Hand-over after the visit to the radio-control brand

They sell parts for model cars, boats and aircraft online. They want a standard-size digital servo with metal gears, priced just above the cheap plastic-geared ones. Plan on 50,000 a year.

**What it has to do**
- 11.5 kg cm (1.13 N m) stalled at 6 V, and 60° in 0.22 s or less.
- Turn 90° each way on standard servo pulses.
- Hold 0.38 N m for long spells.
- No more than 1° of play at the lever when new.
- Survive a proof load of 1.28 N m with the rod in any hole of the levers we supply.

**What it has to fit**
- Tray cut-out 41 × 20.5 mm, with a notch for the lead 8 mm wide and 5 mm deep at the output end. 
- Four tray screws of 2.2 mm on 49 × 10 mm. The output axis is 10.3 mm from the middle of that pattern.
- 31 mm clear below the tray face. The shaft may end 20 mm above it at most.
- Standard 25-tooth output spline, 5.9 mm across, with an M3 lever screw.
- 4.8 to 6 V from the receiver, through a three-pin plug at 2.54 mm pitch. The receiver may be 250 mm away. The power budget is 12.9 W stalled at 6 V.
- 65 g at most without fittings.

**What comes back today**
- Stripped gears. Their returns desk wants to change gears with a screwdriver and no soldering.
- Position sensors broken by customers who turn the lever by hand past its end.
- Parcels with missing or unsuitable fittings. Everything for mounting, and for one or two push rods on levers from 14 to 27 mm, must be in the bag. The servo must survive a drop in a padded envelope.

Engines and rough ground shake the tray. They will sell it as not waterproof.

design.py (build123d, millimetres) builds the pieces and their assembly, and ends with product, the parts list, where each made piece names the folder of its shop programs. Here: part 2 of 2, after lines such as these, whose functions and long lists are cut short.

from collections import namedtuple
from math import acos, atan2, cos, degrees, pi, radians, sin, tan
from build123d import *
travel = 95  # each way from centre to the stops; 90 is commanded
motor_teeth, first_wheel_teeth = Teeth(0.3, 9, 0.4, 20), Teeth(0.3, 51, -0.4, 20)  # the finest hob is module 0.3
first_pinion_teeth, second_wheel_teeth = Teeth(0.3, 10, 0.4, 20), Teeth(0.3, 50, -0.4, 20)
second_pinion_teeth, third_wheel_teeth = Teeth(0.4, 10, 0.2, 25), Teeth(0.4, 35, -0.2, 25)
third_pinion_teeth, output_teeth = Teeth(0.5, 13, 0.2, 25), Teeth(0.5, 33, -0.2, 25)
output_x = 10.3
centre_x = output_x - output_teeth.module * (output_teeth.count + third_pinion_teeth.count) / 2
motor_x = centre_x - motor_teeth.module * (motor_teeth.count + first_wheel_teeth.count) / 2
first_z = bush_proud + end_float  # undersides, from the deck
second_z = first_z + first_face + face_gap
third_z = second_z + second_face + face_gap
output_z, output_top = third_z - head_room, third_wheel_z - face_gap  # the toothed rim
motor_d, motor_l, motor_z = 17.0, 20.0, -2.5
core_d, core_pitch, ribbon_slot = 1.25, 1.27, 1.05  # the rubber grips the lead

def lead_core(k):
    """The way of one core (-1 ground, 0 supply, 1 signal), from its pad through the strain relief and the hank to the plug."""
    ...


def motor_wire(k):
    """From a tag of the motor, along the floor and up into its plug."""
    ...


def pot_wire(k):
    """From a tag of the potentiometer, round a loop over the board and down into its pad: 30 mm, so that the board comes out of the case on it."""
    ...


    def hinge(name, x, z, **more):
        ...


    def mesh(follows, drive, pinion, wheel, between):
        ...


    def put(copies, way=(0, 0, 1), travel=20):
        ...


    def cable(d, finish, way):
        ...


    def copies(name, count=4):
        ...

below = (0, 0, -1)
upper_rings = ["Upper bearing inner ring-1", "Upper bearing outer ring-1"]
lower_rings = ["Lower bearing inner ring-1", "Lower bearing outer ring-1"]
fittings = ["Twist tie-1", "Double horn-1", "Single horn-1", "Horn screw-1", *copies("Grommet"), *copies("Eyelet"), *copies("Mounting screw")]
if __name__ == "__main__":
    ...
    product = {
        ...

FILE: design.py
        "bodies": {
            "case": ["Middle case-1"],
            "output": ["Output gear-1", "Stop pin-1", "Drive clip-1", "Potentiometer shaft-1", "Upper bearing inner ring-1", "Lower bearing outer ring-1"],
            "gear 3": ["Third wheel-1", "Third pinion-1"],
            "gear 2": ["Second wheel-1", "Second pinion-1"],
            "gear 1": ["First wheel-1", "First pinion-1"],
            "rotor": ["Motor rotor-1", "Motor pinion-1"],
        },
        # Both gear pins are trapped between blind seats, and are bought ground to length. The board is located by the guides, and clamped between ledges and posts.
        # The motor is held by pegs and ribs alone, so that it can be changed. The socket of its plug is soldered to the board, and entered here as glued.
        "joins": [
            ["Motor plug-1", "Control board-1", "glue"],
            ["Label-1", "Top cover-1", "glue"],
            ["Motor pinion-1", "Motor rotor-1", "press"],
            ["First pinion-1", "First wheel-1", "press"],
            ["Second pinion-1", "Second wheel-1", "press"],
            ["Third pinion-1", "Third wheel-1", "press"],
            ["Stop pin-1", "Output gear-1", "press"],
            ["Drive clip-1", "Output gear-1", "press"],
            ["End pin-1", "Middle case-1", "press"],
            ["Upper bearing outer ring-1", "Top cover-1", "press"],
            ["Lower bearing outer ring-1", "Output gear-1", "press"],
            ["Pin bush-1", "Middle case-1", "press"],
            ["Pin bush-2", "Top cover-1", "press"],
            ["Pin bush-3", "Top cover-1", "press"],
        ],
        "joints": [
            hinge("output", output_x, output_z, range=[-travel, travel]),
            hinge("gear 3", centre_x, third_z),
            hinge("gear 2", motor_x, second_z),
            hinge("gear 1", centre_x, first_z),
            hinge("rotor", motor_x, motor_z),
        ],
        "stops": [{"joint": "output", "at": side * travel, "between": ["Stop pin-1", "Top cover-1"]} for side in (-1, 1)],
        "couples": [
            mesh("gear 3", "output", third_pinion_teeth, output_teeth, ["Third pinion-1", "Output gear-1"]),
            mesh("gear 2", "gear 3", second_pinion_teeth, third_wheel_teeth, ["Second pinion-1", "Third wheel-1"]),
            mesh("gear 1", "gear 2", first_pinion_teeth, second_wheel_teeth, ["First pinion-1", "Second wheel-1"]),
            mesh("rotor", "gear 1", motor_teeth, first_wheel_teeth, ["Motor pinion-1", "First wheel-1"]),
        ],
        "drives": [{"joint": "output", "by": ["Motor-1", "Motor rotor-1"], "rated": 0.38, "peak": 1.28, "speed": 326, "brake": False}],
        # Rails: 4.8 to 6 V from the receiver, 2.5 A at most, on the red and brown cores to J1; 4 V, 10 mA, from the regulator U2.
        # Motor: from the bridge Q1 to Q4 (4 A), which U1 drives by diagonals with dead time, on two red wires from M1, plugged in under the board.
        # It could take 2.15 A and give 1.28 N m; U1 caps it at 2.1 A and 1.25 N m, and drops it to 0.64 A when it stays stalled.
        # Potentiometer: across 4 V with its wiper on the controller U1, on three wires from RV1.
        # Command pulse: on the orange core to J1, and through R1 to U1, which limits it to 90 deg each way. There is no brake and no stop button.
        "cables": [
            *[cable(core_d, f"{colour} plastic", lead_core(k)) for k, colour in ((-1, "#5a3420"), (0, "#e03a28"), (1, "#ff9420"))],
            *[cable(core_d, "red plastic", motor_wire(k)) for k in range(2)],
            *[cable(0.8, f"{colour} plastic", pot_wire(k)) for k, colour in enumerate(("black", "yellow", "red"))],
        ],
        "beside": fittings,
        "order": [
            put("Middle case-1"),
            put("Pin bush-1"),
            put(["Potentiometer-1", "Potentiometer shaft-1"], below, 35),
            put("Potentiometer screw-1", below),
            {"group": "motor", "steps": [put(["Motor-1", "Motor rotor-1"]), put("Motor pinion-1")]},
            put("@motor", below, 30),
            # Six wires are soldered to the board and the motor's two are plugged in while it lies outside the case; then it goes in along its guides, with the strain relief on its lead.
            {"group": "board", "steps": [put("Control board-1"), put("Motor plug-1", below)]},
            put("@board", below),
            put("Strain relief-1", below),
            # Each compound gear gets white lithium grease (NLGI 2) in its bore and on both ends before it goes in.
            {"group": "gear 1", "steps": [put("First wheel-1"), put("First pinion-1")]},
            {"put": ["@gear 1"], "path": [[0.6, 0, 0], [0, 22, 0]]},
            put(["Centre pin-1", "End pin-1"]),
            {"group": "gear 2", "steps": [put("Second wheel-1"), put("Second pinion-1")]},
            put("@gear 2"),
            # The potentiometer is set to its centre, which lays its blade along the case; the gear goes on with its stop pin towards the near end.
            {"group": "output", "steps": [put("Output gear-1"), put("Stop pin-1"), put("Drive clip-1", below), put(lower_rings, below)]},
            put("@output"),
            {"group": "gear 3", "steps": [put("Third wheel-1"), put("Third pinion-1", below)]},
            put("@gear 3"),
            # 0.1 g of the same grease is spread over the four meshes; then the cover slides on, with its bearing and bushes in it.
            {"group": "cover", "steps": [put("Top cover-1"), put(["Pin bush-2", "Pin bush-3"], below), put(upper_rings, below)]},
            put("@cover", travel=25),
            put("Bottom cover-1", below),
            put(copies("Case screw"), below, 40),
            put("Label-1"),
            # The plug comes crimped on the lead
            put("Plug-1"),
            {"put": ["Twist tie-1"], "in_place": "wound"},
            put([*copies("Mounting screw"), *copies("Eyelet"), "Horn screw-1"]),
            put(["Double horn-1", "Single horn-1"]),
            put(copies("Grommet")),
        ],
        "show": [
            {"move": {"output": 90}, "seconds": 1.2},
            {"move": {"output": -90}, "seconds": 2},
            {"move": {"output": 45}, "seconds": 1.4},
            {"move": {"output": -20}, "seconds": 0.8},
            {"move": {"output": 0}, "seconds": 0.6},
        ],
        "spec": {
            "grams": 55, "volts": 6, "watts": 12.7,
            "loads": [{"joint": "output", "newton_metres": 1.28}],
            "mates": [["Output gear-1", "M3"]],
        },
    }
